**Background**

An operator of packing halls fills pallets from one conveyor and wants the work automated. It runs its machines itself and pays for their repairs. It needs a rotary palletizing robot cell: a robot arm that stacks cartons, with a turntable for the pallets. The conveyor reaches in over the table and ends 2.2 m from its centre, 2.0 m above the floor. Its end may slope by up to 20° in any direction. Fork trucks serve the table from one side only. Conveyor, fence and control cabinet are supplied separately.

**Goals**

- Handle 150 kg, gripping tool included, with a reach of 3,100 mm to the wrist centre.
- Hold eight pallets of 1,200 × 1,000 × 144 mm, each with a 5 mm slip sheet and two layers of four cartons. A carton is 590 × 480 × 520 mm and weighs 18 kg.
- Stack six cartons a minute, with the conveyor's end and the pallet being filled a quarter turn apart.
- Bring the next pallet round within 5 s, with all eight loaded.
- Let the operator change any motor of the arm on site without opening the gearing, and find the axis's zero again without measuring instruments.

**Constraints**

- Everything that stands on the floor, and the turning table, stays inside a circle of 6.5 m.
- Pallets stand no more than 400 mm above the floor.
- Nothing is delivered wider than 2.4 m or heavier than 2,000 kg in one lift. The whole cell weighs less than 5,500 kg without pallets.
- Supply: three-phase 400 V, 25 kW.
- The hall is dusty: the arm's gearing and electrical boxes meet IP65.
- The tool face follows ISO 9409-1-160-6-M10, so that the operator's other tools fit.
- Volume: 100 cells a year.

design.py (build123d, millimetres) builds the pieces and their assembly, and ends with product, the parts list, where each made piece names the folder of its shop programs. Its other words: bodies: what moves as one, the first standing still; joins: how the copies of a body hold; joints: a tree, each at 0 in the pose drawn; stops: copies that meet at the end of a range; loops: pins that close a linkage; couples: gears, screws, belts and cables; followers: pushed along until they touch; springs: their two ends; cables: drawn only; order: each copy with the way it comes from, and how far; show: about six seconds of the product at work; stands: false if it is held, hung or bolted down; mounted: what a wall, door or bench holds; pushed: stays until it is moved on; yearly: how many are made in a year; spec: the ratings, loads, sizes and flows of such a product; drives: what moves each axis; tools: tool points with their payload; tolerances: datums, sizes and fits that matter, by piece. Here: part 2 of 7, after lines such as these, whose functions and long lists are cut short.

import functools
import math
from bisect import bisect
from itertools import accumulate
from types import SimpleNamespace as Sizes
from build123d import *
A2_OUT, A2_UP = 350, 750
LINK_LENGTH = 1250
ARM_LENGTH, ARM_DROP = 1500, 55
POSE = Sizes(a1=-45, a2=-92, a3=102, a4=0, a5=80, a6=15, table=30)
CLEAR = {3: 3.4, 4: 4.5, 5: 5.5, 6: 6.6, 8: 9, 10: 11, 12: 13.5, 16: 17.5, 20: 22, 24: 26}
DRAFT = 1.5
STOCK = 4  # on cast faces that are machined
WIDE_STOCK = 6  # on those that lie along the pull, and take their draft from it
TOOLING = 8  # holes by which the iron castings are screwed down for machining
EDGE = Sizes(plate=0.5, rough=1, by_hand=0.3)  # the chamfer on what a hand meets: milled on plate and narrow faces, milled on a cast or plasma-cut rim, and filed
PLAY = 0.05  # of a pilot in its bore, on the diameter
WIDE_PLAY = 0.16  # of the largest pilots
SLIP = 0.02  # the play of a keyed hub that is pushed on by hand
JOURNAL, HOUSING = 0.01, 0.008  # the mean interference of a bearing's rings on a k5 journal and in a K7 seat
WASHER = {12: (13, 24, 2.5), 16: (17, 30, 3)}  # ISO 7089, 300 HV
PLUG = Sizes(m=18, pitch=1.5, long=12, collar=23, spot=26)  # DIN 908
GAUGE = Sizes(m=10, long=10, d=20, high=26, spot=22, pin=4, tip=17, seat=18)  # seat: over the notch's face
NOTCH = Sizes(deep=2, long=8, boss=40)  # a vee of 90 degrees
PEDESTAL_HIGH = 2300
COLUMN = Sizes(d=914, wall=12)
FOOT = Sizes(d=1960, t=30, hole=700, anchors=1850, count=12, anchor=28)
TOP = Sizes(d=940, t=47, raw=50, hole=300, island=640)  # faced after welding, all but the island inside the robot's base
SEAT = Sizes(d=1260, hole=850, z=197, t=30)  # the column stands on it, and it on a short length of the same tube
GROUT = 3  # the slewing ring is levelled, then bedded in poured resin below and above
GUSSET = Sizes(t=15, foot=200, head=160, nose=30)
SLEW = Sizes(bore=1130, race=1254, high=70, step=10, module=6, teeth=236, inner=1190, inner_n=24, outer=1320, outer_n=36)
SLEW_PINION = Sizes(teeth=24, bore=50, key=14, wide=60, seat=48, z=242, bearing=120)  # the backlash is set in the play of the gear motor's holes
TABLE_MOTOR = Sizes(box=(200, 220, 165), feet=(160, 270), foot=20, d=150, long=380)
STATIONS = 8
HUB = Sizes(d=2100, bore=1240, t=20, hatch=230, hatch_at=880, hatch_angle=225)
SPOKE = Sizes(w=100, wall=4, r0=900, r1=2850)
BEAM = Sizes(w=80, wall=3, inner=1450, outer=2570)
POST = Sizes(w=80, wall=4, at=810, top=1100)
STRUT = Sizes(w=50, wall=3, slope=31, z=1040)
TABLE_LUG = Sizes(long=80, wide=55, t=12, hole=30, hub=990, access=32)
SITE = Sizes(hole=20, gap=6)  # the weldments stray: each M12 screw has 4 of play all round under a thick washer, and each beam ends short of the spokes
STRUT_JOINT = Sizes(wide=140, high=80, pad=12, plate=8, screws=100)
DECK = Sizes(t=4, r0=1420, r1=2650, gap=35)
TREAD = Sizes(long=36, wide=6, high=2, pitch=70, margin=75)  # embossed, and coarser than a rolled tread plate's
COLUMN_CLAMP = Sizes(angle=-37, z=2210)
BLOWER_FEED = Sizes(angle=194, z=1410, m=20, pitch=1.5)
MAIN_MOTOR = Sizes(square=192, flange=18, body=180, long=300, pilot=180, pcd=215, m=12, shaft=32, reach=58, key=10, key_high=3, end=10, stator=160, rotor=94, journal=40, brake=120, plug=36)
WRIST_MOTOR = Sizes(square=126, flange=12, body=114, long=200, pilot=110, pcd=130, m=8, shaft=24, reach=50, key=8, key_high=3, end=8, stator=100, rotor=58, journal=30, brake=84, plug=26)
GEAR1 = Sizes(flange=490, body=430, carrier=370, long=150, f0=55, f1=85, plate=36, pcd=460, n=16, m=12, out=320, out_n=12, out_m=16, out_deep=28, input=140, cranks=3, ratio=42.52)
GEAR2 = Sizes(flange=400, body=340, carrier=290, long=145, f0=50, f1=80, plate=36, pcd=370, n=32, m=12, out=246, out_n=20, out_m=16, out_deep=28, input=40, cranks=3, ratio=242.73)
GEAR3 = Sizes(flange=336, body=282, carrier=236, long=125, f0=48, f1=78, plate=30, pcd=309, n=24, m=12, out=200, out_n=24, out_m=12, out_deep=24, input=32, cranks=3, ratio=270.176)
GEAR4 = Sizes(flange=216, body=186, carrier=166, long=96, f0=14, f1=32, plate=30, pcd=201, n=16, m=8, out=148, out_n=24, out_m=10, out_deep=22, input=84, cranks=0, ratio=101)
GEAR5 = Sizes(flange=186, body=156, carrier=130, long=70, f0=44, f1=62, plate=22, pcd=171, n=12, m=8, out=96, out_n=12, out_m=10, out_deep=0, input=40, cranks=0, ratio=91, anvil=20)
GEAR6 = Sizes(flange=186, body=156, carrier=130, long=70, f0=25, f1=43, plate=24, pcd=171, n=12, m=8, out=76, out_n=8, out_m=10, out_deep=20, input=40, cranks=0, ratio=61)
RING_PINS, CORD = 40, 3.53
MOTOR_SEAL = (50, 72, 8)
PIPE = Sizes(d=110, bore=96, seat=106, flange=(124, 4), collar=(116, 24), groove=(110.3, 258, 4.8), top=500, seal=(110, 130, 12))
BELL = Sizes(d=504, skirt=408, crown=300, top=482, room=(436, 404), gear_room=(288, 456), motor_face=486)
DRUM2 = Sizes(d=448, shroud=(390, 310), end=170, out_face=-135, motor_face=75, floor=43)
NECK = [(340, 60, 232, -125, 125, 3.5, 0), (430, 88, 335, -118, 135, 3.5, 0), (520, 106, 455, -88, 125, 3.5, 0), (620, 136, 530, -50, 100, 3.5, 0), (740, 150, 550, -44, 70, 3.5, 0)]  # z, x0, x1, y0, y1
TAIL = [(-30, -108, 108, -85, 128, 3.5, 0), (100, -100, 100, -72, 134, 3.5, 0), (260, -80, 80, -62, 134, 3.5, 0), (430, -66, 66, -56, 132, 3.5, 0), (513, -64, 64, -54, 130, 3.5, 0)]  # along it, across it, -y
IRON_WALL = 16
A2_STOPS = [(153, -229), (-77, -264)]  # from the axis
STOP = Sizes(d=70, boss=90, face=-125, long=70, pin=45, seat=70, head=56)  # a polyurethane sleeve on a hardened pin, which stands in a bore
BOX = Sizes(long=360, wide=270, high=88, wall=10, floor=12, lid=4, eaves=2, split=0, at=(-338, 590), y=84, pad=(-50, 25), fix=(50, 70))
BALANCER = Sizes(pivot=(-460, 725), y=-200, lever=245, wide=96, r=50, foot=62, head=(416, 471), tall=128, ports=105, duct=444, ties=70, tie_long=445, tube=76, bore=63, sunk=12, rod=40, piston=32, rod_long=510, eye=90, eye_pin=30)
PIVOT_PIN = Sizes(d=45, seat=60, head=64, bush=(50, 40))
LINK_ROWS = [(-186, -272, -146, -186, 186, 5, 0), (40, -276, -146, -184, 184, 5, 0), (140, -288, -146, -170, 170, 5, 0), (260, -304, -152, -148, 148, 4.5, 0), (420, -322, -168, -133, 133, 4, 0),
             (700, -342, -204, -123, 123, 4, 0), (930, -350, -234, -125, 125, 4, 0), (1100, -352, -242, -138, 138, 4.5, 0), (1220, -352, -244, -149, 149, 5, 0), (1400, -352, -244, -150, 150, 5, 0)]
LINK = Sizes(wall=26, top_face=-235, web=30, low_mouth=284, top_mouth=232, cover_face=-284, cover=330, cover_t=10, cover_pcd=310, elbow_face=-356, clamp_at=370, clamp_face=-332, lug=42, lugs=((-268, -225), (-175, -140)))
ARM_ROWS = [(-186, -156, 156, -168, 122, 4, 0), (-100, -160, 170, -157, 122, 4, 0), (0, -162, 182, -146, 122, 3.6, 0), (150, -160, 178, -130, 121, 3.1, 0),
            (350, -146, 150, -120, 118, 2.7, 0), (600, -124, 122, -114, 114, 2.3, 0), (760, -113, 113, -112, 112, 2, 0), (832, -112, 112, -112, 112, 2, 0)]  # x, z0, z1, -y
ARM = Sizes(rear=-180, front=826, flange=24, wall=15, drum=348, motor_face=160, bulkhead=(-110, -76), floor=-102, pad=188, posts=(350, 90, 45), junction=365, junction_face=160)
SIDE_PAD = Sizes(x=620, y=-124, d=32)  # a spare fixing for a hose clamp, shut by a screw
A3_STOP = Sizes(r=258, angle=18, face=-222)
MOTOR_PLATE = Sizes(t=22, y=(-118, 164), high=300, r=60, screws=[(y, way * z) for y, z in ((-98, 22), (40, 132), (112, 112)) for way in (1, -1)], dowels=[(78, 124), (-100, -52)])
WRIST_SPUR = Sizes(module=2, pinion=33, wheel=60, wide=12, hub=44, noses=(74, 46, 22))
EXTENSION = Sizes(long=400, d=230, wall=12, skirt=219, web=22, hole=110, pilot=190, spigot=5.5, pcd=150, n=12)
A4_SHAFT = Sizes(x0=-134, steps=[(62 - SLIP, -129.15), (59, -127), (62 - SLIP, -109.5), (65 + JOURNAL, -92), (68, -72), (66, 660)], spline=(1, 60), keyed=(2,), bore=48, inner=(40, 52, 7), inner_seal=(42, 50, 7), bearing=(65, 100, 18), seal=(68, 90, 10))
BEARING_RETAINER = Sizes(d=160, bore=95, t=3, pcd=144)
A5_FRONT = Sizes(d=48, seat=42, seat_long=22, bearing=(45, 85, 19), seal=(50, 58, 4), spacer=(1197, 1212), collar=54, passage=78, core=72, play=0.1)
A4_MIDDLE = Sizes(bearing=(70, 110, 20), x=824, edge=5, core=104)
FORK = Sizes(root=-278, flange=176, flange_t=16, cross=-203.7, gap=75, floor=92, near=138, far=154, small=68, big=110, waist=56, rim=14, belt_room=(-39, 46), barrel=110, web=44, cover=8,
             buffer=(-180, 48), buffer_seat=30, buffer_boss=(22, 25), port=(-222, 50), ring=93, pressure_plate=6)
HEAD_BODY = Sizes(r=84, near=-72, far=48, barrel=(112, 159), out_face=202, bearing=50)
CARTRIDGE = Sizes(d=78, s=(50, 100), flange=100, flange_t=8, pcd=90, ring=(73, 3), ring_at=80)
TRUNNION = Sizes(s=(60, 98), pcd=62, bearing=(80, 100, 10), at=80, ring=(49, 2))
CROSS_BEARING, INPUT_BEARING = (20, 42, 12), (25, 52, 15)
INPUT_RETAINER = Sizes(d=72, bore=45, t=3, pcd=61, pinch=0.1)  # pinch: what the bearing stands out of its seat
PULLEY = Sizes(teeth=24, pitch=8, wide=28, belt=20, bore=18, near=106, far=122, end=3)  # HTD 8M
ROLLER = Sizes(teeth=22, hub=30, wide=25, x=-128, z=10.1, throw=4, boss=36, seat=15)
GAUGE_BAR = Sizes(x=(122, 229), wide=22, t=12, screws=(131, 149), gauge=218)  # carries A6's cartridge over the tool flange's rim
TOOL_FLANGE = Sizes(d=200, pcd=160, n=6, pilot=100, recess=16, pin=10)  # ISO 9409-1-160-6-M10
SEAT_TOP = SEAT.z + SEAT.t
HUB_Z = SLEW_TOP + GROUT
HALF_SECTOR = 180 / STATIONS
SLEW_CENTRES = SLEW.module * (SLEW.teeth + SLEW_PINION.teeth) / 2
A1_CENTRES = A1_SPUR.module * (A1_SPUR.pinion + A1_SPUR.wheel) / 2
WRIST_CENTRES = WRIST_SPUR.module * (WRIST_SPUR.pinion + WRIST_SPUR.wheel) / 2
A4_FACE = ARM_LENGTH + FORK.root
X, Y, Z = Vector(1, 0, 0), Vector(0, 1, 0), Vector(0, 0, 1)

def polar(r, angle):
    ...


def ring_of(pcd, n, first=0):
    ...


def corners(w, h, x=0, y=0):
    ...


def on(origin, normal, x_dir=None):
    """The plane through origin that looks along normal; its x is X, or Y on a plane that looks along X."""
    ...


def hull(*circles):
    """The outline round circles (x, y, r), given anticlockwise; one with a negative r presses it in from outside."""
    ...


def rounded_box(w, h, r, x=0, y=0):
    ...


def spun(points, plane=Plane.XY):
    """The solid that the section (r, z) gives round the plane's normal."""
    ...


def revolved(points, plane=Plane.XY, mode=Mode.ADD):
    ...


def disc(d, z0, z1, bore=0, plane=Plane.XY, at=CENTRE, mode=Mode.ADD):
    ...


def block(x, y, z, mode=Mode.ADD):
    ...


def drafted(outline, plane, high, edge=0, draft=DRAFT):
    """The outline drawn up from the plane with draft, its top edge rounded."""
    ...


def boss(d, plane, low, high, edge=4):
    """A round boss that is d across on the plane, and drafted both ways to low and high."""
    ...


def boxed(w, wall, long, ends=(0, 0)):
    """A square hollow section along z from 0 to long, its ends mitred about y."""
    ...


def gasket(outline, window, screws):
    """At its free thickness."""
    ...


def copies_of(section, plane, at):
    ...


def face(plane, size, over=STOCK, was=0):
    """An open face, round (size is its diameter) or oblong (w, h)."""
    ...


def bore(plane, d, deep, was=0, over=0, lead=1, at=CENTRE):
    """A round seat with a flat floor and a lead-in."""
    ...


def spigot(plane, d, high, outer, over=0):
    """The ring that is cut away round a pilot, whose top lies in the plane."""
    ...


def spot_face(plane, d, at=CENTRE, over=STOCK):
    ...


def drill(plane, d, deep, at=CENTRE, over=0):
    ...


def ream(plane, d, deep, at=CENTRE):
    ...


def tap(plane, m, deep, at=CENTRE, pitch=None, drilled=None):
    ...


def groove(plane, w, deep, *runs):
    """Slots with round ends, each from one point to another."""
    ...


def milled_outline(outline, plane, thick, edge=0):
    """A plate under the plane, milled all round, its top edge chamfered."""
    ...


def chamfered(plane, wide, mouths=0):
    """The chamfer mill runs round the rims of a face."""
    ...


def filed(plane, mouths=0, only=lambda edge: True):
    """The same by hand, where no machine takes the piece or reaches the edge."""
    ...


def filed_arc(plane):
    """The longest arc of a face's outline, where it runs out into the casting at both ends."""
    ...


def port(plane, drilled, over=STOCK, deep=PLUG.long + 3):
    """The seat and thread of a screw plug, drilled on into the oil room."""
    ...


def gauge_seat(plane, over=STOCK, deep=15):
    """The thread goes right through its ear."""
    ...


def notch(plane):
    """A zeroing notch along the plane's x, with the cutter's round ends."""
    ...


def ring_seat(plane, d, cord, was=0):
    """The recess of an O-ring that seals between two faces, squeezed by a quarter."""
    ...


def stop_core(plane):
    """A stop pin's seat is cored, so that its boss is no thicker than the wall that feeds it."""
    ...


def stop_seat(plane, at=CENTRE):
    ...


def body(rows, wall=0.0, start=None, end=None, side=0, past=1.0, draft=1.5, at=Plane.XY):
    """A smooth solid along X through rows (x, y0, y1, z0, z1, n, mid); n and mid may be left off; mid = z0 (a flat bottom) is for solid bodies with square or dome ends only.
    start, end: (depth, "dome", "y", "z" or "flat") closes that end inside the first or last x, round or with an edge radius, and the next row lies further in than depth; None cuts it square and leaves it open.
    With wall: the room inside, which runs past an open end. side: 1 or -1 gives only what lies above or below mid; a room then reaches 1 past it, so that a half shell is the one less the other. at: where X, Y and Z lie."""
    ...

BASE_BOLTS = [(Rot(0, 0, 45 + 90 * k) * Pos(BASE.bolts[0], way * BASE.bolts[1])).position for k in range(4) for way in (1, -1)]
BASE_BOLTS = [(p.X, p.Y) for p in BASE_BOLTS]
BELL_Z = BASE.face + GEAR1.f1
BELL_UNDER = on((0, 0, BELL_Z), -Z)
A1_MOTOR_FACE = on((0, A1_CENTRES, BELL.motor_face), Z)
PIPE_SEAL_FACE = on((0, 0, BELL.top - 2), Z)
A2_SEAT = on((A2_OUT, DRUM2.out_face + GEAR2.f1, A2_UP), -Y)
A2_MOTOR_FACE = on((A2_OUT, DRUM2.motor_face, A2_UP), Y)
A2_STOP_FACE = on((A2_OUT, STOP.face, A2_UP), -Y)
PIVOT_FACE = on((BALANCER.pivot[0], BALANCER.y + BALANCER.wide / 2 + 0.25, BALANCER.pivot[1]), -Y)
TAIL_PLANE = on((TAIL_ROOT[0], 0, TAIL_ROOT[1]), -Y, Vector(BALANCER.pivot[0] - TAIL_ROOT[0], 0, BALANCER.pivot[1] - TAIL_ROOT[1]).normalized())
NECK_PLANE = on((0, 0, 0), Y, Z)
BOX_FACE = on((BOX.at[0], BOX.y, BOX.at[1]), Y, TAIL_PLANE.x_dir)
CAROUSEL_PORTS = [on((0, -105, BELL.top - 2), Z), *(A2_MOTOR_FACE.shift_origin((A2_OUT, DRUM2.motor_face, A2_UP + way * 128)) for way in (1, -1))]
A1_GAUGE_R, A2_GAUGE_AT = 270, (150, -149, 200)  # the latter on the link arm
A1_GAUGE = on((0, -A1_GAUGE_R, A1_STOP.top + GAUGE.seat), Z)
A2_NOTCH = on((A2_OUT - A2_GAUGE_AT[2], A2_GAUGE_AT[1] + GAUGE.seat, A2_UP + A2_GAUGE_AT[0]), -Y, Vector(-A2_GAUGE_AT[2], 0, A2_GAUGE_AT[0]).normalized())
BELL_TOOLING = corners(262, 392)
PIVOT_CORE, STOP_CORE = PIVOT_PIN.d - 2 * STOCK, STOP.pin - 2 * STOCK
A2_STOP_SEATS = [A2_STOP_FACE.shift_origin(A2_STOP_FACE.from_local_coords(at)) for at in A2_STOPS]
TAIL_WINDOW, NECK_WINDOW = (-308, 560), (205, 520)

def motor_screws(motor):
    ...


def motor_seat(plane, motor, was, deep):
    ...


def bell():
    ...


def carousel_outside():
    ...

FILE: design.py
@functools.cache
def carousel_rooms():
    """The A1 gear room, the A2 gear room, the hollows of tail and neck, and the seats of the pivot pin and the stop pins."""
    (wide, high), (gear, ceiling) = BELL.room, BELL.gear_room
    pilot, low = GEAR1.body / 2 - STOCK, BELL_Z - WIDE_STOCK
    with BuildPart() as a1:
        revolved([(0, low), (pilot, low), (pilot, BELL_Z + 18), (wide / 2, BELL_Z + 28), (wide / 2, high), (gear / 2 + 6, ceiling - 4), (gear / 2, ceiling), (56, ceiling), (56, BELL.top + 18), (0, BELL.top + 18)])
        add(Solid.extrude(rounded_box(168, ceiling - high - 8, 12, 0, -(ceiling + high + 6) / 2).face().moved(on((0, 100, 0), Y).location), Y * (A1_CENTRES - 18)))
        disc(76, high - 5, BELL.motor_face + 12, at=[(0, A1_CENTRES)])
    pilot, floor = GEAR2.body / 2 - STOCK, A2_SEAT.origin.Y - DRUM2.floor
    a2 = spun([(0, STOCK), (pilot, STOCK), (pilot, -18), (pilot + 8, -28), (pilot + 8, -36), (pilot + 24, -52), (pilot + 24, floor - 26), (pilot + 12, floor - 30), (pilot - 4, floor), (28, floor), (28, floor - 40), (0, floor - 40)], A2_SEAT)
    with BuildPart() as tail:
        add(body([(60, *TAIL[1][1:]), *TAIL[2:]], IRON_WALL, start=(40, "flat"), end=(64, "z"), at=TAIL_PLANE))
        revolved([(0, 0), (53, 0), (53, -PIVOT_PIN.seat - 4), (22, -PIVOT_PIN.seat - 38), (22, -210), (0, -210)], PIVOT_FACE, Mode.SUBTRACT)
        disc(56, 0, BOX.y + STOCK, plane=on((TAIL_WINDOW[0], 0, TAIL_WINDOW[1]), Y))
    with BuildPart() as neck:
        add(body(NECK, IRON_WALL, at=NECK_PLANE))
        disc(70, 0, 140, plane=on((NECK_WINDOW[0], 0, NECK_WINDOW[1]), Y))
        disc(DRUM2.d - 24, -200, 200, plane=on((A2_OUT, 0, A2_UP), Y), mode=Mode.SUBTRACT)
        add(bell(), mode=Mode.SUBTRACT)
        add(copies_of([(0, 0), (STOP.boss / 2, 0), (STOP.boss / 2, -STOP.seat - 4), (22, -STOP.seat - 27), (22, -260), (0, -260)], A2_STOP_FACE, A2_STOPS[1:]), mode=Mode.SUBTRACT)
        block((0, 700), (-200, 200), (A2_UP - 120, 900), Mode.SUBTRACT)
        block((0, 700), (-200, 200), (200, BELL.skirt), Mode.SUBTRACT)
    pivot = spun([(0, STOCK), (PIVOT_CORE / 2, STOCK), (PIVOT_CORE / 2, STOCK - PIVOT_PIN.seat), (0, STOCK - PIVOT_PIN.seat)], PIVOT_FACE)
    return a1.part, a2, tail.part, neck.part, pivot, *map(stop_core, A2_STOP_SEATS)


def make_carousel():
    with BuildPart() as carousel:
        add(carousel_outside())
        for room in carousel_rooms():
            add(room, mode=Mode.SUBTRACT)
        face(BELL_UNDER, BELL.d + 8, WIDE_STOCK, was=GEAR1.body - 2 * STOCK)
        bore(BELL_UNDER, GEAR1.body + WIDE_PLAY, 26, was=GEAR1.body - 2 * STOCK)
        tap(BELL_UNDER, GEAR1.m, 24, ring_of(GEAR1.pcd, GEAR1.n))
        drill(BELL_UNDER.offset(WIDE_STOCK), TOOLING, 100, BELL_TOOLING)
        bore(A1_MOTOR_FACE, 250, 0, was=76, over=12, lead=0)
        motor_seat(A1_MOTOR_FACE, MAIN_MOTOR, 76, 20)
        bore(PIPE_SEAL_FACE, 140, 0, was=112, over=18, lead=0)
        bore(PIPE_SEAL_FACE, PIPE.seal[1], PIPE.seal[2], was=112)
        bore(A2_SEAT, DRUM2.d + 2, 0, was=GEAR2.body - 2 * STOCK, over=32, lead=0)
        bore(A2_SEAT, GEAR2.body + WIDE_PLAY, 26, was=GEAR2.body - 2 * STOCK)
        tap(A2_SEAT, GEAR2.m, 24, ring_of(GEAR2.pcd, GEAR2.n))
        bore(A2_MOTOR_FACE, 292, 0, was=56, over=STOCK, lead=0)
        motor_seat(A2_MOTOR_FACE, MAIN_MOTOR, 56, 20)
        bore(A2_MOTOR_FACE.offset(-5), MOTOR_SEAL[1], MOTOR_SEAL[2] + 1, was=56)
        bore(A2_STOP_FACE, STOP.boss, 0, over=STOCK, lead=0, at=A2_STOPS)
        stop_seat(A2_STOP_FACE, A2_STOPS)
        face(PIVOT_FACE, 100)
        bore(PIVOT_FACE, PIVOT_PIN.d + PLAY, PIVOT_PIN.seat)
        tap(PIVOT_FACE.offset(-PIVOT_PIN.seat), 16, 40)
        face(BOX_FACE, (174, 130))
        tap(BOX_FACE, 8, 16, corners(*BOX.fix))
        for plane in CAROUSEL_PORTS:
            port(plane, 36, over=8)
        gauge_seat(A1_GAUGE)
        face(A2_NOTCH, NOTCH.boss)
        notch(A2_NOTCH)
        for plane in (BELL_UNDER, BOX_FACE, PIVOT_FACE, *A2_STOP_SEATS):
            filed(plane)
        filed_arc(A2_SEAT)
        filed(on((0, DRUM2.end, 0), Y), mouths=1, only=lambda edge: edge.length < math.pi * (DRUM2.shroud[1] + 1))
    return carousel.part


# ================================================================ link arm
LINK_LOW = on((0, DRUM2.out_face + 5, 0), Y)
LINK_TOP = on((LINK_LENGTH, LINK.top_face + 5, 0), Y)
LINK_LOW_WEB = on((0, DRUM2.out_face - LINK.web, 0), -Y)
LINK_TOP_WEB = on((LINK_LENGTH, LINK.top_face - LINK.web, 0), -Y)
LINK_COVER_FACE = on((0, LINK.cover_face, 0), -Y)
LINK_ELBOW_FACE = on((LINK_LENGTH, LINK.elbow_face, 0), -Y)
LINK_CLAMP_FACE = on((LINK.clamp_at, LINK.clamp_face, 0), -Y)  # so low that 1.5 m of conduit bend with A3
LUG_FACE = on((0, LINK.lugs[0][0] + 5, BALANCER.lever), -Y)
A3_GAUGE_AT = (-60, -252, -187)  # from A3
A2_GAUGE, A3_GAUGE = on(A2_GAUGE_AT, -Y), on(Vector(A3_GAUGE_AT) + X * LINK_LENGTH, -Y)
LINK_ENDS = dict(start=(LINK_ROWS[0][4], "y"), end=(LINK_ROWS[-1][4], "y"))


@functools.cache
def link_arm_outside():
    with BuildPart() as link:
        add(body(LINK_ROWS, **LINK_ENDS))
        disc(GEAR2.carrier + 30, -40, WIDE_STOCK, plane=LINK_LOW)
        disc(GEAR3.carrier + 26, -40, WIDE_STOCK, plane=LINK_TOP)
        disc(LINK.cover + 4, -50, WIDE_STOCK, plane=LINK_COVER_FACE)
        disc(60, -40, STOCK, plane=LINK_CLAMP_FACE)
        disc(LINK.top_mouth + 40, -30, STOCK, plane=LINK_ELBOW_FACE)
        for y0, y1 in LINK.lugs:
            tip = BALANCER.lever + LINK.lug
            lean = (tip - 150) * math.tan(math.radians(DRAFT))
            side = Solid.extrude(hull((0, BALANCER.lever, LINK.lug), (-76, 100, 30), (76, 100, 30)).face().moved(on((0, y1 + 9, 0), -Y).location), -Y * 70)
            wedge = Solid.extrude(Face(Wire.make_polygon([(-120, y0, 60), (-120, y1, 60), (-120, y1, 150), (-120, y1 - lean, tip + 1), (-120, y0 + lean, tip + 1), (-120, y0, 150)])), X * 240)
            add(side & wedge)
        for x, y, z in (A2_GAUGE.origin, A3_GAUGE.origin):
            add(drafted(rounded_box(48, 30, 10), on((x, y + 1, 0), Z * math.copysign(1, z)), abs(z) + 16, 2))
    return link.part


@functools.cache
def link_arm_room():
    with BuildPart() as room:
        add(body(LINK_ROWS, LINK.wall, **LINK_ENDS))
        for web, mouth, out in ((LINK_LOW_WEB, LINK.low_mouth, LINK.cover_face), (LINK_TOP_WEB, LINK.top_mouth, LINK.elbow_face)):
            disc(mouth, STOCK, web.origin.Y - out + WIDE_STOCK, plane=web)
    return room.part


def make_link_arm():
    with BuildPart() as link:
        add(link_arm_outside())
        add(link_arm_room(), mode=Mode.SUBTRACT)
        for rim, web, gear in ((LINK_LOW, LINK_LOW_WEB, GEAR2), (LINK_TOP, LINK_TOP_WEB, GEAR3)):
            face(rim, gear.carrier + 34, WIDE_STOCK)
            bore(rim, gear.carrier + WIDE_PLAY, 5)
            spot_face(web, WASHER[gear.out_m][1] + 1, ring_of(gear.out, gear.out_n))
            drill(rim.offset(-5), CLEAR[gear.out_m], LINK.web + 1, ring_of(gear.out, gear.out_n))
        face(LINK_COVER_FACE, LINK.cover + 8, WIDE_STOCK, was=LINK.low_mouth)
        tap(LINK_COVER_FACE, 6, 14, ring_of(LINK.cover_pcd, 8, 22.5))
        face(LINK_ELBOW_FACE, LINK.top_mouth + 44, was=LINK.top_mouth)
        face(LINK_CLAMP_FACE, 64)
        tap(LINK_CLAMP_FACE, 10, 23)
        spot_face(LUG_FACE, 44, over=6)
        ream(LUG_FACE, BALANCER.eye_pin, LINK.lugs[1][1] - LUG_FACE.origin.Y)
        for plane in (A2_GAUGE, A3_GAUGE):
            gauge_seat(plane, 10)
        for plane in (LINK_LOW, LINK_TOP, LINK_CLAMP_FACE):
            chamfered(plane, EDGE.rough)
        chamfered(LINK_ELBOW_FACE, EDGE.rough, mouths=1)
    return link.part


def make_hub_cover():
    with BuildPart() as cover:
        disc(LINK.cover, 0, LINK.cover_t)
        drill(Plane.XY.offset(LINK.cover_t), CLEAR[6], LINK.cover_t + 0.5, ring_of(LINK.cover_pcd, 8, 22.5))
        tap(Plane.XY.offset(LINK.cover_t), 10, LINK.cover_t + 3)
        filed(Plane.XY.offset(LINK.cover_t))
    return cover.part


# ================================================================ forearm
ARM_REAR = on((ARM.rear, 0, 0), -X, -Y)
ARM_FRONT = on((ARM.front, 0, 0), X)
BULKHEAD = on((ARM.bulkhead[0], 0, 0), -X, -Y)
A3_SEAT = on((0, LINK.top_face + GEAR3.f1, ARM_DROP), -Y)
A3_FLOOR = on((0, ARM.floor, ARM_DROP), -Y)
A3_MOTOR_FACE = on((0, ARM.motor_face, ARM_DROP), Y)
A3_STOP_AT = polar(A3_STOP.r, A3_STOP.angle)
A3_STOP_FACE = on((A3_STOP_AT[0], A3_STOP.face, ARM_DROP + A3_STOP_AT[1]), -Y)
ARM_PAD = on((0, 0, ARM.pad), Z)
ARM_POSTS = corners(*ARM.posts)
JUNCTION_FACE = on((ARM.junction, 0, ARM.junction_face), Z)
ARM_SIDE_PAD = on((SIDE_PAD.x, SIDE_PAD.y, 0), -Y)
ARM_PORTS = [on((0, -126, ARM_DROP + way * (ARM.drum / 2 - 6)), Z * way) for way in (1, -1)]
A3_NOTCH = on((-A3_GAUGE_AT[2], A3_GAUGE_AT[1] + GAUGE.seat, ARM_DROP + A3_GAUGE_AT[0]), -Y, Vector(-A3_GAUGE_AT[2], 0, A3_GAUGE_AT[0]).normalized())
RETAINER_SCREWS = ring_of(BEARING_RETAINER.pcd, 3)
A3_SEAL = (GEAR3.input, 52, 7)


def rear_view(points):
    return [(-y, z) for y, z in points]


@functools.cache
def forearm_outside():
    with BuildPart() as arm:
        add(body(ARM_ROWS, at=Plane.XZ))
        disc(EXTENSION.d, -ARM.flange, WIDE_STOCK, plane=ARM_FRONT)
        add(boss(ARM.drum, on((0, 0, ARM_DROP), -Y), -1, STOCK - A3_SEAT.origin.Y))
        add(drafted(rounded_box(216, 216, 24), on((0, 0, ARM_DROP), Y), ARM.motor_face + STOCK, 4))
        ear = hull((*A3_STOP_AT, 36), (*polar(130, A3_STOP.angle), 40))
        add(drafted(ear, on((0, 0, ARM_DROP), -Y), 150, 8))
        add(boss(STOP.boss, A3_STOP_FACE.offset(A3_STOP.face), -1, STOCK - A3_STOP.face))
        add(boss(NOTCH.boss, A3_NOTCH.offset(A3_NOTCH.origin.Y + 110), -1, STOCK - A3_NOTCH.origin.Y - 110))
        add(boss(SIDE_PAD.d, ARM_SIDE_PAD.offset(-14), -1, 14 + STOCK))
        for x, _ in ARM_POSTS[:2]:
            add([drafted(rounded_box(44, 70, 10, x, way * (ARM.pad - 30)), on((0, 0, 0), -Y * way), 66, 6) for way in (1, -1)])
        add([drafted(rounded_box(110, 50, 10, ARM.junction, way * (ARM.junction_face - 21)), on((0, 0, 0), -Y * way), 55, 6) for way in (1, -1)])
    return arm.part


@functools.cache
def forearm_rooms():
    """The hollow of the arm with the wrist's gear room, the A3 gear room, and the seat of the stop pin."""
    pilot, deep = GEAR3.body / 2 - STOCK, ARM.floor - A3_SEAT.origin.Y
    a3 = spun([(0, STOCK), (pilot, STOCK), (pilot, -18), (pilot + 7, -26), (pilot + 7, 4 - deep), (pilot + 3, -deep), (0, -deep)], A3_SEAT)
    along = on((0, 0, 0), X)
    with BuildPart() as room:
        add(body(ARM_ROWS, ARM.wall, at=Plane.XZ))
        disc(ARM.drum - 40, ARM.floor + ARM.wall + 3, -10, plane=A3_FLOOR)
        block((ARM.bulkhead[0] - 3, ARM.bulkhead[1]), (-200, 200), (-200, 240), Mode.SUBTRACT)
        block((ARM.rear - 20, ARM.rear + 22), (-200, 200), (-200, 200), Mode.SUBTRACT)
        block((ARM.front - 34, ARM.front + 20), (-200, 200), (-200, 200), Mode.SUBTRACT)
        disc(ARM.drum - 20, -16, 80, plane=A3_FLOOR, mode=Mode.SUBTRACT)
        block((ARM.bulkhead[0] + 1, 100), (ARM.motor_face - 32, 200), (ARM_DROP - 100, ARM_DROP + 100), Mode.SUBTRACT)
        mouth = hull(*[(*polar(WRIST_CENTRES, a), 41) for a in (0, 120, 240)])
        add(Solid.extrude(mouth.face().moved(along.offset(ARM.rear - WIDE_STOCK).location), X * (ARM.bulkhead[0] - STOCK - ARM.rear + WIDE_STOCK)))
        disc(78, ARM.bulkhead[0] - 8, ARM.bulkhead[1] + 2, plane=along)
        disc(EXTENSION.hole, -40, WIDE_STOCK, plane=ARM_FRONT)
        disc(60, -40, STOCK, plane=A3_MOTOR_FACE)
        disc(44, A3_STOP.face + 60, -STOP.seat - 44, plane=A3_STOP_FACE)
    return room.part, a3, stop_core(A3_STOP_FACE)


def make_forearm():
    with BuildPart() as arm:
        add(forearm_outside())
        for room in forearm_rooms():
            add(room, mode=Mode.SUBTRACT)
        face(ARM_REAR.shift_origin((ARM.rear, 23, 0)), (300, 322), WIDE_STOCK)
        tap(ARM_REAR, 8, 17, rear_view(MOTOR_PLATE.screws))
        ream(ARM_REAR, 10, 13, rear_view(MOTOR_PLATE.dowels))
        bore(BULKHEAD, BEARING_RETAINER.d + 4, 0, was=78, over=3, lead=0)
        bore(BULKHEAD, WRIST_SPUR.module * (WRIST_SPUR.pinion + 2) + 8, 0, over=3, lead=0, at=rear_view([(WRIST_CENTRES, 0)]))  # 4 clear of the A4 pinion
        tap(BULKHEAD, 5, 12, RETAINER_SCREWS)
        bore(BULKHEAD, A4_SHAFT.bearing[1] - HOUSING, A4_SHAFT.bearing[2], was=78)
        bore(BULKHEAD.offset(-A4_SHAFT.bearing[2]), A4_SHAFT.seal[1], A4_SHAFT.seal[2] + 1, was=78)
        face(ARM_FRONT, EXTENSION.d + 4, WIDE_STOCK, was=EXTENSION.hole)
        bore(ARM_FRONT, EXTENSION.pilot + WIDE_PLAY, 5, was=EXTENSION.hole)
        tap(ARM_FRONT.offset(-5), 12, 33, ring_of(EXTENSION.pcd, EXTENSION.n))
        bore(A3_SEAT, ARM.drum + 2, 0, was=GEAR3.body - 2 * STOCK, over=STOCK, lead=0)
        bore(A3_SEAT, GEAR3.body + WIDE_PLAY, 24, was=GEAR3.body - 2 * STOCK)
        tap(A3_SEAT, GEAR3.m, 24, ring_of(GEAR3.pcd, GEAR3.n))
        bore(A3_FLOOR, A3_SEAL[1], A3_SEAL[2] + 1)
        bore(A3_FLOOR.offset(-A3_SEAL[2] - 1), GEAR3.input + 6, 10, lead=0)
        face(A3_STOP_FACE, STOP.boss + 2)
        stop_seat(A3_STOP_FACE)
        face(A3_MOTOR_FACE, (220, 220), was=60)
        motor_seat(A3_MOTOR_FACE, MAIN_MOTOR, 60, 22)
        spot_face(ARM_PAD, 28, ARM_POSTS, over=8)
        tap(ARM_PAD, 10, 23, ARM_POSTS)
        face(JUNCTION_FACE, (114, 114))
        tap(JUNCTION_FACE, 6, 12, corners(84, 70))
        face(ARM_SIDE_PAD, SIDE_PAD.d + 2)
        tap(ARM_SIDE_PAD, 10, 14.5)
        for plane in ARM_PORTS:
            port(plane, 30, over=8)
        face(A3_NOTCH, NOTCH.boss)
        for plane in (A3_NOTCH, ARM_SIDE_PAD):
            chamfered(plane, EDGE.plate)
        notch(A3_NOTCH)
        for plane in (ARM_FRONT, A3_MOTOR_FACE, A3_STOP_FACE):
            chamfered(plane, EDGE.rough)
        for plane in (A3_SEAT, ARM_REAR, ARM_FRONT.offset(-ARM.flange), JUNCTION_FACE):
            filed(plane)
    return arm.part


EXTENSION_REAR = on((ARM.front - 5, 0, 0), -X, -Y)  # the pilot bears on the floor of its recess, under the screws
EXTENSION_WEB = on((ARM.front + EXTENSION.web, 0, 0), X)
EXTENSION_FRONT = on((ARM.front + EXTENSION.long, 0, 0), X)
A4_SEAT = on((A4_FACE - GEAR4.f1, 0, 0), X)
A4_GAUGE_R = 113
A4_NOTCH = on(EXTENSION_FRONT.origin + Z * A4_GAUGE_R, X, Z)


@functools.cache
def extension_outside():
    x0, x1, r = EXTENSION_REAR.origin.X - STOCK, EXTENSION_FRONT.origin.X + STOCK, EXTENSION.d / 2
    tube = spun([(0, x0), (r, x0), (r, x0 + 50), (r - 6, x0 + 110), (r - 6, x1 - 150), (r + 2, x1 - 100), (r + 2, x1), (0, x1)], on((0, 0, 0), X))
    return tube.fillet(150, [e for e in tube.edges().filter_by(GeomType.CIRCLE) if x0 + 1 < e.center().X < x1 - 1])


@functools.cache
def extension_room():
    x0, x1, r = EXTENSION_REAR.origin.X - STOCK, EXTENSION_FRONT.origin.X + STOCK, EXTENSION.d / 2 - 6 - EXTENSION.wall
    web, seat, pilot = EXTENSION_WEB.origin.X + 3, A4_SEAT.origin.X + 3, GEAR4.body / 2 - 3
    return spun([(0, x0), (A4_MIDDLE.core / 2, x0), (A4_MIDDLE.core / 2, web), (r - 5, web), (r, web + 5), (r, seat - 40), (pilot, seat - 26), (pilot, seat),
                 (EXTENSION.skirt / 2 - 3, seat), (EXTENSION.skirt / 2 - 3, x1), (0, x1)], on((0, 0, 0), X))


def make_arm_extension():
    with BuildPart() as extension:
        add(extension_outside())
        add(extension_room(), mode=Mode.SUBTRACT)
        face(EXTENSION_REAR, EXTENSION.d + 4, was=A4_MIDDLE.core)
        spigot(EXTENSION_REAR, EXTENSION.pilot, EXTENSION.spigot, EXTENSION.d + 4)
        drill(EXTENSION_REAR, CLEAR[12], EXTENSION.web + 9, ring_of(EXTENSION.pcd, EXTENSION.n))
        face(EXTENSION_FRONT, EXTENSION.d + 8, was=EXTENSION.skirt - 6)
        bore(EXTENSION_FRONT, EXTENSION.skirt, EXTENSION_FRONT.origin.X - A4_SEAT.origin.X, was=GEAR4.body - 6)
        bore(A4_SEAT, GEAR4.body + PLAY, 32, was=GEAR4.body - 6)
        bore(EXTENSION_WEB.offset(3), A4_MIDDLE.bearing[1] + SLIP, EXTENSION.web + 9, was=A4_MIDDLE.core)
        tap(A4_SEAT, GEAR4.m, 19, ring_of(GEAR4.pcd, GEAR4.n))
        spot_face(EXTENSION_WEB, 28, ring_of(EXTENSION.pcd, EXTENSION.n), over=3)
        for plane in (EXTENSION_FRONT, EXTENSION_REAR.offset(-EXTENSION.spigot)):
            chamfered(plane, EDGE.plate)
        notch(A4_NOTCH)
    return extension.part


WRIST_MOTOR_ANGLES = (0, 240, 120)  # A4, A5, A6, from +y toward +z


def wrist_motor_face(k):
    """The plane of a wrist motor's flange, which looks along its shaft; its x points away from the arm's axis."""
    y, z = polar(1, WRIST_MOTOR_ANGLES[k])
    return on((ARM.rear - MOTOR_PLATE.t, y * WRIST_CENTRES, z * WRIST_CENTRES), X, Vector(0, y, z))


PLATE_BACK = ARM_REAR.offset(MOTOR_PLATE.t)


def make_motor_plate():
    """It closes the wrist's gear room. The flange sealant under it and under the motors is left off"""
    y0, y1 = MOTOR_PLATE.y
    with BuildPart() as plate:
        milled_outline(rounded_box(y1 - y0, MOTOR_PLATE.high, MOTOR_PLATE.r, -(y0 + y1) / 2), PLATE_BACK, MOTOR_PLATE.t, 2)
        for k in range(3):
            seat = wrist_motor_face(k).reverse()
            bore(seat, WRIST_MOTOR.pilot + PLAY, 5)
            bore(seat.offset(-5), 74, MOTOR_PLATE.t - 4.5, lead=0)
            tap(seat, WRIST_MOTOR.m, 15, motor_screws(WRIST_MOTOR))
        bore(PLATE_BACK, 15, 9, lead=EDGE.plate, at=rear_view(MOTOR_PLATE.screws))
        drill(PLATE_BACK.offset(-9), CLEAR[8], MOTOR_PLATE.t - 8, rear_view(MOTOR_PLATE.screws))
        ream(PLATE_BACK, 10.05, MOTOR_PLATE.t + 0.5, rear_view(MOTOR_PLATE.dowels))
        tap(PLATE_BACK, PLUG.m, MOTOR_PLATE.t + 3, pitch=PLUG.pitch)
        chamfered(on((ARM.rear, 0, 0), X), EDGE.plate)
    return plate.part


# ================================================================ fork and tilting body
FORK_ROOT = on((FORK.root - 4, 0, 0), -X, -Y)
FORK_FLANGE = on((FORK.root + FORK.flange_t, 0, 0), X)
FORK_SCREWS = [polar(GEAR4.out / 2, way * a) for way in (1, -1) for a in range(60, 121, 360 // GEAR4.out_n)]
FORK_BUFFERS = [on((FORK.buffer[0], 0, way * FORK.buffer[1]), Z * way) for way in (1, -1)]
FORK_PORTS = [on((FORK.port[0], 0, way * FORK.port[1]), Z * way) for way in (1, -1)]
A5_GAUGE_R, A5_GAUGE_ANGLE = 86, 50
A5_NOTCH = Plane(on((0, HEAD_BODY.near, 0), -Y).location * Rot(0, 0, A5_GAUGE_ANGLE) * Pos(A5_GAUGE_R, 0))
A5_GAUGE = A5_NOTCH.offset(GAUGE.seat)


def cheek_plane(way, s):
    """The plane at s from the middle, on the far (way 1) or the near (-1) cheek."""
    return on((0, way * s, 0), Y * way)


def cheek_outline(way, less=0, waist=None):
    low, high = waist or (less - FORK.waist, FORK.waist - less)
    with BuildSketch() as outline:
        Circle((FORK.big if way > 0 else FORK.small) - less)
        with Locations((FORK.cross, 0)):
            Circle(FORK.small - less)
        with Locations((FORK.cross / 2, (low + high) / 2)):
            Rectangle(-FORK.cross, high - low)
        fillet([v for v in outline.vertices() if min(abs(v.Y - low), abs(v.Y - high)) < 0.01], 20 + less)
    return outline.sketch


def belt_room(way, seen=1):
    """Wider on the side where the tension roller lifts the belt; seen from outside (1) or from inside (-1)."""
    return cheek_outline(way, FORK.rim, sorted(seen * s for s in FORK.belt_room))


def cover_screws(way):
    front, rear = (r - FORK.rim / 2 - 0.5 for r in (FORK.big if way > 0 else FORK.small, FORK.small))
    angles = (35, 112, 248, 325)
    return [(FORK.cross - x, y) for a in angles for x, y in [polar(rear, a)]] + [polar(front, a) for a in angles]


def roller_face(way):
    """The top of the boss to which a tension roller is screwed."""
    return on((ROLLER.x - ROLLER.throw, way * ((PULLEY.far if way > 0 else PULLEY.near) + 1), -way * ROLLER.z), Y * way)


def cheek_face(way):
    return FORK.far if way > 0 else FORK.near

@functools.cache
def fork_outside():
    x0, x1 = FORK_ROOT.origin.X - STOCK, FORK_FLANGE.origin.X + 2
    with BuildPart() as fork:
        revolved([(0, x0), (FORK.flange / 2, x0), (FORK.flange / 2, x1 - 1), (FORK.barrel / 2 + 4, x1 + 2), (FORK.barrel / 2 - 2, x1 + 8), (FORK.barrel / 2 - 2, FORK.cross), (0, FORK.cross)], on((0, 0, 0), X))
        add(boss(FORK.barrel, on((FORK.cross, 0, 0), Y), -FORK.gap - 5, FORK.gap + 5, 0))
        block((x1 - 2, FORK.cross), (-FORK.gap - 1, FORK.gap + 1), (-FORK.web / 2, FORK.web / 2))  # fills the slit between flange and barrel
        add([boss(FORK.buffer_seat, plane, -FORK.buffer_boss[1], 3, 2) for plane in FORK_BUFFERS])
        for way in (1, -1):
            add(drafted(cheek_outline(way), cheek_plane(way, FORK.gap), cheek_face(way) + 3 - FORK.gap))
        add(drafted(hull((*polar(A5_GAUGE_R, A5_GAUGE_ANGLE), 14), (*polar(42, A5_GAUGE_ANGLE), 24)), cheek_plane(-1, FORK.gap), 3 - A5_GAUGE.origin.Y - FORK.gap))
        for way in (1, -1):
            top = cheek_plane(way, cheek_face(way) + 4).reverse()
            add(drafted(belt_room(way, -1), top, cheek_face(way) + 2 - FORK.floor), mode=Mode.SUBTRACT)
            high = abs(roller_face(way).origin.Y) - FORK.floor
            add(boss(ROLLER.boss, roller_face(way).offset(-high), -1, high + 3, 2))
    return fork.part


@functools.cache
def fork_room():
    seat = CARTRIDGE.d / 2 - 3
    with BuildPart() as room:
        half = [(seat, FORK.floor + 2), (seat, 52), (42, 46)]
        revolved([(0, -FORK.floor - 2), *[(r, -s) for r, s in half], *half[::-1], (0, FORK.floor + 2)], on((FORK.cross, 0, 0), Y))
        disc(A5_FRONT.core, FORK_ROOT.origin.X - STOCK, FORK.cross, plane=on((0, 0, 0), X))
        d, deep = FORK.buffer_boss  # in which the buffers' threads end blind
        add([boss(d, plane, -deep, 5) for plane in FORK_BUFFERS], mode=Mode.SUBTRACT)
    return room.part


@functools.cache
def fork_eyes():
    with BuildPart() as eyes:
        disc(GEAR5.body - 6, FORK.gap - 1, FORK.floor + 2, plane=cheek_plane(1, 0))
        disc(TRUNNION.bearing[1] - 8, FORK.gap - 1, FORK.floor + 2, plane=cheek_plane(-1, 0))
    return eyes.part


def make_fork():
    cross = [(FORK.cross, 0)]
    with BuildPart() as fork:
        add(fork_outside())
        add(fork_room(), mode=Mode.SUBTRACT)
        add(fork_eyes(), mode=Mode.SUBTRACT)
        face(FORK_ROOT, FORK.flange + 4, was=A5_FRONT.core)
        bore(FORK_ROOT, GEAR4.carrier + PLAY, 4, was=A5_FRONT.core)
        ring_seat(FORK_ROOT.offset(-4), FORK.ring, CORD, was=A5_FRONT.core)
        seat = A5_FRONT.bearing[2] + A5_FRONT.play  # the A4 reducer's carrier shuts it, and takes the mitre gears' thrust
        bore(FORK_ROOT.offset(-4 - 0.75 * CORD), A5_FRONT.bearing[1] - HOUSING, seat - 0.75 * CORD, was=A5_FRONT.core)
        bore(FORK_ROOT.offset(-4 - seat), A5_FRONT.passage, 31, was=A5_FRONT.core, lead=0)
        drill(FORK_ROOT.offset(-4), CLEAR[10], FORK.flange_t + 4, FORK_SCREWS)
        for way in (1, -1):  # the seats of their pressure plates
            groove(on((FORK_FLANGE.origin.X + 10, 0, way * FORK.flange / 2), Z * way), 20, 33, ((0, -52), (0, 52)))
        for way in (1, -1):
            floor = cheek_plane(way, FORK.floor)
            face(cheek_plane(way, cheek_face(way)).shift_origin((-82, way * cheek_face(way), 0)), (390, 224), 3)
            tap(cheek_plane(way, cheek_face(way)), 5, 13, cover_screws(way))
            bore(floor, CARTRIDGE.flange + 2, 0, was=CARTRIDGE.d - 6, over=2, lead=0, at=cross)
            bore(floor, CARTRIDGE.d + PLAY, FORK.floor - 47, was=CARTRIDGE.d - 6, at=cross)
            tap(floor, 5, 12, [(FORK.cross + x, y) for x, y in ring_of(CARTRIDGE.pcd, 4, 45)])
            bore(roller_face(way), ROLLER.boss + 2, 0, over=3, lead=0)
            tap(roller_face(way), 10, 23)
        far, near = cheek_plane(1, FORK.floor), cheek_plane(-1, FORK.floor)
        bore(far, GEAR5.flange + 2, 0, was=GEAR5.body - 6, over=2, lead=0)
        bore(far, GEAR5.body + PLAY, FORK.floor - FORK.gap + 1, was=GEAR5.body - 6)
        tap(far, GEAR5.m, FORK.floor - FORK.gap + 3, ring_of(GEAR5.pcd, GEAR5.n, 15))
        bore(near.offset(2), TRUNNION.bearing[1] - HOUSING, FORK.floor + 2 - TRUNNION.at, was=TRUNNION.bearing[1] - 8)
        for plane in FORK_BUFFERS:
            spot_face(plane, FORK.buffer_seat + 2, over=8)
            tap(plane, 8, 12)
        for plane in FORK_PORTS:
            port(plane, 19, over=6)
        gauge_seat(A5_GAUGE, 3, deep=18)
        for plane in (FORK_ROOT, *[cheek_plane(way, cheek_face(way)) for way in (1, -1)]):
            filed(plane)
    return fork.part


def belt_cover(way):
    with BuildPart() as cover:
        milled_outline(cheek_outline(way, 2), Plane.XY.offset(FORK.cover), FORK.cover, 2)
        drill(Plane.XY.offset(FORK.cover), CLEAR[5], FORK.cover + 0.5, cover_screws(way))
    return cover.part


def make_far_belt_cover():
    return belt_cover(1)


def make_near_belt_cover():
    return belt_cover(-1)


def cover_gasket(way):
    return gasket(cheek_outline(way, 2), belt_room(way), cover_screws(way))


def make_far_cover_gasket():
    return cover_gasket(1)


def make_near_cover_gasket():
    return cover_gasket(-1)


HEAD_FAR = on((0, HEAD_BODY.far, 0), Y)
HEAD_NEAR = on((0, HEAD_BODY.near, 0), -Y)
A6_SEAT = on((HEAD_BODY.barrel[1], 0, 0), X)
HEAD_BEARING = on((HEAD_BODY.bearing + INPUT_BEARING[2], 0, 0), X)
INPUT_RETAINER_SCREWS = ring_of(INPUT_RETAINER.pcd, 4, 45)
HEAD_PORTS = [on((x, -14, HEAD_BODY.r - 3), Z) for x in (0, 85)]
# Of the twelve places on the A5 carrier's circle two have dowels, which lie in radial slots of the carrier: the pilot centres, and they take torque
HEAD_DOWELS = ring_of(GEAR5.out, 2)
HEAD_SCREWS = [(x, y) for x, y in ring_of(GEAR5.out, GEAR5.out_n) if abs(y) > 1]
GAUGE_PAD = on((0, TOOL_FLANGE.d / 2 + GAUGE.seat - GAUGE_BAR.t, 0), Y)
GAUGE_BAR_SCREWS = [(x, 0) for x in GAUGE_BAR.screws]


@functools.cache
def tilting_body_outside():
    r, (x0, x1) = HEAD_BODY.r, HEAD_BODY.barrel
    side = hull((0, 0, r), (x0 + 10, 10 - r, 10), (x0 + 10, r - 10, 10))
    with BuildPart() as head:
        add([drafted(side, on((0, 0, 0), Y), HEAD_BODY.far + 3, 6), drafted(side, on((0, 0, 0), -Y), 3 - HEAD_BODY.near, 10)])
        revolved([(x0 - 9, 4), (x0 - 4, -1), (2 * x0, -1), (2 * x0, 4)], HEAD_NEAR, Mode.SUBTRACT)  # the corners stay as cast, and pass the fork's cheek with 4 to spare
        revolved([(0, x0 - 3), (GEAR6.flange / 2 - 5, x0 + 1), (GEAR6.flange / 2, x0 + 6), (GEAR6.flange / 2, x1 + STOCK), (0, x1 + STOCK)], on((0, 0, 0), X))
        add(drafted(rounded_box(38, 26, 6, sum(GAUGE_BAR.screws) / 2), GAUGE_PAD.offset(-20), 23))
    return head.part


@functools.cache
def tilting_body_room():
    (x0, x1), pilot, wall = HEAD_BODY.barrel, GEAR6.body / 2 - 3, HEAD_BEARING.origin.X + 3
    with BuildPart() as room:
        add(Solid.extrude(hull((0, 0, HEAD_BODY.r - 16), (32, -52, 10), (32, 52, 10)).face().moved(on((0, 20, 0), -Y).location), -Y * 66))
        block((HEAD_BODY.bearing - 8, 100), (-100, 100), (-100, 100), Mode.SUBTRACT)
        fillet(room.edges(), 5)
        disc(44, -30, 3, plane=HEAD_NEAR)
        revolved([(0, 10), (27, 10), (27, HEAD_BODY.bearing - 8), (21, HEAD_BODY.bearing - 8), (21, wall), (36, wall), (39, wall + 3), (39, x0 + 8), (45, x0 + 14), (pilot + 1, x0 + 14), (pilot + 5, x0 + 18), (pilot + 5, x1 - 24), (pilot, x1 - 18), (pilot, x1 + STOCK), (0, x1 + STOCK)], on((0, 0, 0), X))
    return room.part


def make_tilting_body():
    with BuildPart() as head:
        add(tilting_body_outside())
        add(tilting_body_room(), mode=Mode.SUBTRACT)
        bore(HEAD_FAR, 2 * HEAD_BODY.barrel[0] - 6, 0, over=3, lead=0)
        bore(HEAD_FAR, 30, 4)
        tap(HEAD_FAR, GEAR5.out_m, 23, HEAD_SCREWS)
        ream(HEAD_FAR, 10, 13, HEAD_DOWELS)
        bore(HEAD_NEAR, 2 * HEAD_BODY.barrel[0] - 1, 0, was=44, over=3, lead=0)
        seat = -HEAD_BODY.near - TRUNNION.s[0]
        bore(HEAD_NEAR, TRUNNION.bearing[0] + PLAY, seat, was=44)
        bore(HEAD_NEAR.offset(-seat), 48, 16, was=44, lead=0)
        ring_seat(HEAD_NEAR.offset(-seat), *TRUNNION.ring, was=48)
        tap(HEAD_NEAR.offset(-seat), 6, 17, ring_of(TRUNNION.pcd, 6))
        face(A6_SEAT, GEAR6.flange + 4, was=GEAR6.body - 6)
        bore(A6_SEAT, GEAR6.body + PLAY, 24, was=GEAR6.body - 6)
        tap(A6_SEAT, GEAR6.m, 19, ring_of(GEAR6.pcd, GEAR6.n, 15))
        floor = HEAD_BEARING.offset(-INPUT_RETAINER.pinch)
        bore(floor, INPUT_RETAINER.d + 2, 0, was=42, over=6, lead=0)
        bore(floor, INPUT_BEARING[1] - HOUSING, INPUT_BEARING[2] - INPUT_RETAINER.pinch, was=42, lead=0.5)
        tap(floor, 4, 11, INPUT_RETAINER_SCREWS)
        bore(HEAD_BEARING.offset(-INPUT_BEARING[2]), 48, 9, was=42, lead=0)
        for plane, drilled in zip(HEAD_PORTS, (24, 56)):
            port(plane, drilled, deep=20)
        notch(A5_NOTCH)
        face(GAUGE_PAD.shift_origin(GAUGE_PAD.origin + X * sum(GAUGE_BAR.screws) / 2), (42, 30), 3)
        tap(GAUGE_PAD, 6, 15, GAUGE_BAR_SCREWS)
    return head.part


def pressure_plate(*crown):
    """It spreads the load of five of the fork's screws over the aluminium."""
    top = Plane.XY.offset(FORK.pressure_plate)
    extrude(hull((-40, 65, 9.5), (40, 65, 9.5), *crown), FORK.pressure_plate)
    drill(top, CLEAR[10], FORK.pressure_plate + 0.5, [(x, y) for x, y in FORK_SCREWS if y > 0])


def make_pressure_plate():
    with BuildPart() as plate:
        pressure_plate((20, 75, 10), (-20, 75, 10))
    return plate.part


def make_gauge_plate():
    with BuildPart() as plate:
        pressure_plate((0, A4_GAUGE_R, 11))
        tap(Plane.XY.offset(FORK.pressure_plate), GAUGE.m, FORK.pressure_plate + 3, [(0, A4_GAUGE_R)])
    return plate.part


def make_gauge_bar():
    (x0, x1), top = GAUGE_BAR.x, Plane.XY.offset(GAUGE_BAR.t)
    with BuildPart() as bar:
        extrude(rounded_box(x1 - x0, GAUGE_BAR.wide, 6, (x0 + x1) / 2), GAUGE_BAR.t)
        drill(top, CLEAR[6], GAUGE_BAR.t + 0.5, GAUGE_BAR_SCREWS)
        tap(top, GAUGE.m, GAUGE_BAR.t + 3, [(GAUGE_BAR.gauge, 0)])
    return bar.part


# ================================================================ pedestal and turntable
PINION_AT = Rot(0, 0, SLEW_PINION.bearing) * Pos(SLEW_CENTRES, 0, 0)
TABLE_MOTOR_SCREWS = [((PINION_AT * Pos(x, y)).position.X, (PINION_AT * Pos(x, y)).position.Y) for x, y in corners(*TABLE_MOTOR.feet)]
TOP_BOLTS = [((Rot(0, 0, -POSE.a1) * Pos(x, y)).position.X, (Rot(0, 0, -POSE.a1) * Pos(x, y)).position.Y) for x, y in BASE_BOLTS]
TOP_TOOLING = ring_of(480, 6)
TAN, SIN, COS = (f(math.radians(HALF_SECTOR)) for f in (math.tan, math.sin, math.cos))
STRUT_LONG = (STRUT.z - HUB_Z) / math.sin(math.radians(STRUT.slope))
LUG_SCREW = SPOKE.w / 2 + TABLE_LUG.hole
STRUT_SCREWS = corners(STRUT_JOINT.screws, 0)[:2]
SPOKE_SCREWS = [tuple((Rot(0, 0, HALF_SECTOR * (2 * k + 1)) * Pos(TABLE_LUG.hub, way * LUG_SCREW)).position)[:2] for k in range(STATIONS) for way in (1, -1)]


def make_foot_plate():
    with BuildPart() as plate:
        disc(FOOT.d, 0, FOOT.t, FOOT.hole)
        drill(Plane.XY.offset(FOOT.t), FOOT.anchor, FOOT.t + 0.5, ring_of(FOOT.anchors, FOOT.count, 15))  # ISO 273 coarse, for bonded M24 anchors with ISO 7089 washers; a socket passes the gear motor
        tap(Plane.XY.offset(FOOT.t), 16, FOOT.t + 4, TABLE_MOTOR_SCREWS)
        filed(Plane.XY.offset(FOOT.t), mouths=1 + FOOT.count)
    return plate.part


def column_wall(place):
    return Plane(Rot(0, 0, place.angle) * on((COLUMN.d / 2, 0, place.z), X).location)


def make_column_foot():
    with BuildPart() as foot:
        disc(COLUMN.d, FOOT.t, SEAT.z, COLUMN.d - 2 * COLUMN.wall)
    return foot.part


def make_column():
    with BuildPart() as column:
        disc(COLUMN.d, SEAT_TOP, PEDESTAL_HIGH - TOP.t, COLUMN.d - 2 * COLUMN.wall)
        tap(column_wall(COLUMN_CLAMP), 6, COLUMN.wall + 3)
        tap(column_wall(BLOWER_FEED), BLOWER_FEED.m, COLUMN.wall + 4, pitch=BLOWER_FEED.pitch)
    return column.part


def make_top_plate():
    with BuildPart() as plate:
        disc(TOP.d, -TOP.t, TOP.raw - TOP.t, TOP.hole)
        spigot(Plane.XY.offset(TOP.raw - TOP.t), TOP.island, TOP.raw - TOP.t, TOP.d + 4)
        drill(Plane.XY.offset(TOP.raw - TOP.t), TOOLING, TOP.raw + 1, TOP_TOOLING)
        tap(Plane.XY, 24, TOP.t + 6, TOP_BOLTS)
        chamfered(Plane.XY, EDGE.rough)
        filed(Plane.XY.offset(-TOP.t))
    return plate.part


def make_seat_ring():
    with BuildPart() as ring:
        disc(SEAT.d, -SEAT.t, 0, SEAT.hole)
        tap(Plane.XY, 16, SEAT.t + 4, ring_of(SLEW.inner, SLEW.inner_n, 7.5))
    return ring.part


def grout(bore_d, d, screws):
    with BuildPart() as bed:
        disc(d, 0, GROUT, bore_d)
        disc(CLEAR[16], 0, GROUT, at=screws, mode=Mode.SUBTRACT)
    return bed.part


def make_gusset():
    high = SEAT.z - FOOT.t
    with BuildPart() as gusset:
        with BuildSketch():
            Polygon((15, 0), (GUSSET.foot, 0), (GUSSET.foot, GUSSET.nose), (GUSSET.head, high), (15, high), (0, high - 15), (0, 15), align=None)
        extrude(amount=GUSSET.t)
    return gusset.part


def make_hub_plate():
    with BuildPart() as plate:
        disc(HUB.d, 0, HUB.t, HUB.bore)
        disc(HUB.hatch, 0, HUB.t, at=[polar(HUB.hatch_at, HUB.hatch_angle)], mode=Mode.SUBTRACT)
        disc(18, 0, HUB.t, at=ring_of(SLEW.outer, SLEW.outer_n), mode=Mode.SUBTRACT)
        drill(Plane.XY.offset(HUB.t), SITE.hole, HUB.t + 0.5, SPOKE_SCREWS)
        for z in (0, HUB.t):
            filed(Plane.XY.offset(z), mouths=2)
    return plate.part


def make_spoke():
    with BuildPart() as spoke:
        add(boxed(SPOKE.w, SPOKE.wall, SPOKE.r1 - SPOKE.r0))
        for z in (0, SPOKE.r1 - SPOKE.r0):
            filed(Plane.XY.offset(z), mouths=1)
    return spoke.part


def beam_long(apothem):
    return 2 * (apothem * TAN - (SPOKE.w / 2 + SITE.gap) / COS)


def beam_screw(apothem):
    """How far from a beam's middle its screws stand."""
    return (apothem * SIN - LUG_SCREW) / COS


def deck_screws():
    return [(apothem, way * beam_screw(apothem)) for apothem in (BEAM.inner, BEAM.outer) for way in (1, -1)]


def lug_radii():
    return [TABLE_LUG.hub, *[apothem * COS + beam_screw(apothem) * SIN for apothem in (BEAM.inner, BEAM.outer)]]


def beam(apothem):
    """Its top is -y; the screws go through wider holes there, and clamp its lower wall."""
    top, screws = on((0, -BEAM.w / 2, beam_long(apothem) / 2), -Y), corners(0, 2 * beam_screw(apothem))[::2]
    with BuildPart() as part:
        add(boxed(BEAM.w, BEAM.wall, beam_long(apothem), (-HALF_SECTOR, HALF_SECTOR)))
        drill(top, TABLE_LUG.access, BEAM.wall + 1, screws)
        drill(top, SITE.hole, BEAM.w + 1, screws)
    return part.part


def make_inner_beam():
    return beam(BEAM.inner)


def make_outer_beam():
    return beam(BEAM.outer)


def make_table_lug():
    """Its thread is the origin, and its welded edge lies toward -y."""
    lug = TABLE_LUG
    with BuildPart() as part:
        block((-lug.long / 2, lug.long / 2), (-lug.hole, lug.wide - lug.hole), (0, lug.t))
        fillet(part.edges().filter_by(Axis.Z).group_by(Axis.Y)[-1], 12)
        tap(Plane.XY.offset(lug.t), 12, lug.t + 4)
    return part.part


def make_post_pad():
    with BuildPart() as pad:
        extrude(rounded_box(STRUT_JOINT.wide, STRUT_JOINT.high, 8), STRUT_JOINT.pad)
        tap(Plane.XY.offset(STRUT_JOINT.pad), 12, STRUT_JOINT.pad + 4, STRUT_SCREWS)
    return pad.part


def make_strut_plate():
    with BuildPart() as plate:
        extrude(rounded_box(STRUT_JOINT.wide, STRUT_JOINT.high, 8), STRUT_JOINT.plate)
        disc(SITE.hole, 0, STRUT_JOINT.plate, at=STRUT_SCREWS, mode=Mode.SUBTRACT)
    return plate.part


def make_post():
    return boxed(POST.w, POST.wall, POST.top - HUB_Z - HUB.t)


def make_collar_bar():
    return boxed(POST.w, POST.wall, 2 * POST.at * TAN, (-HALF_SECTOR, HALF_SECTOR))


def make_strut():
    return boxed(STRUT.w, STRUT.wall, STRUT_LONG, (-STRUT.slope, 90 - STRUT.slope))


def deck_half(r):
    return r * TAN - DECK.gap / COS


def treads():
    """Place and angle of each rib; neighbours lie crosswise."""
    rows = range(DECK.r0 + TREAD.margin, DECK.r1 - TREAD.margin, TREAD.pitch)
    return [(r, k * TREAD.pitch, 45 * (-1) ** (row + k)) for row, r in enumerate(rows) for n in [int((deck_half(r) - 35) / TREAD.pitch)] for k in range(-n, n + 1)
            if min(math.dist((r, k * TREAD.pitch), hole) for hole in deck_screws()) > 45]
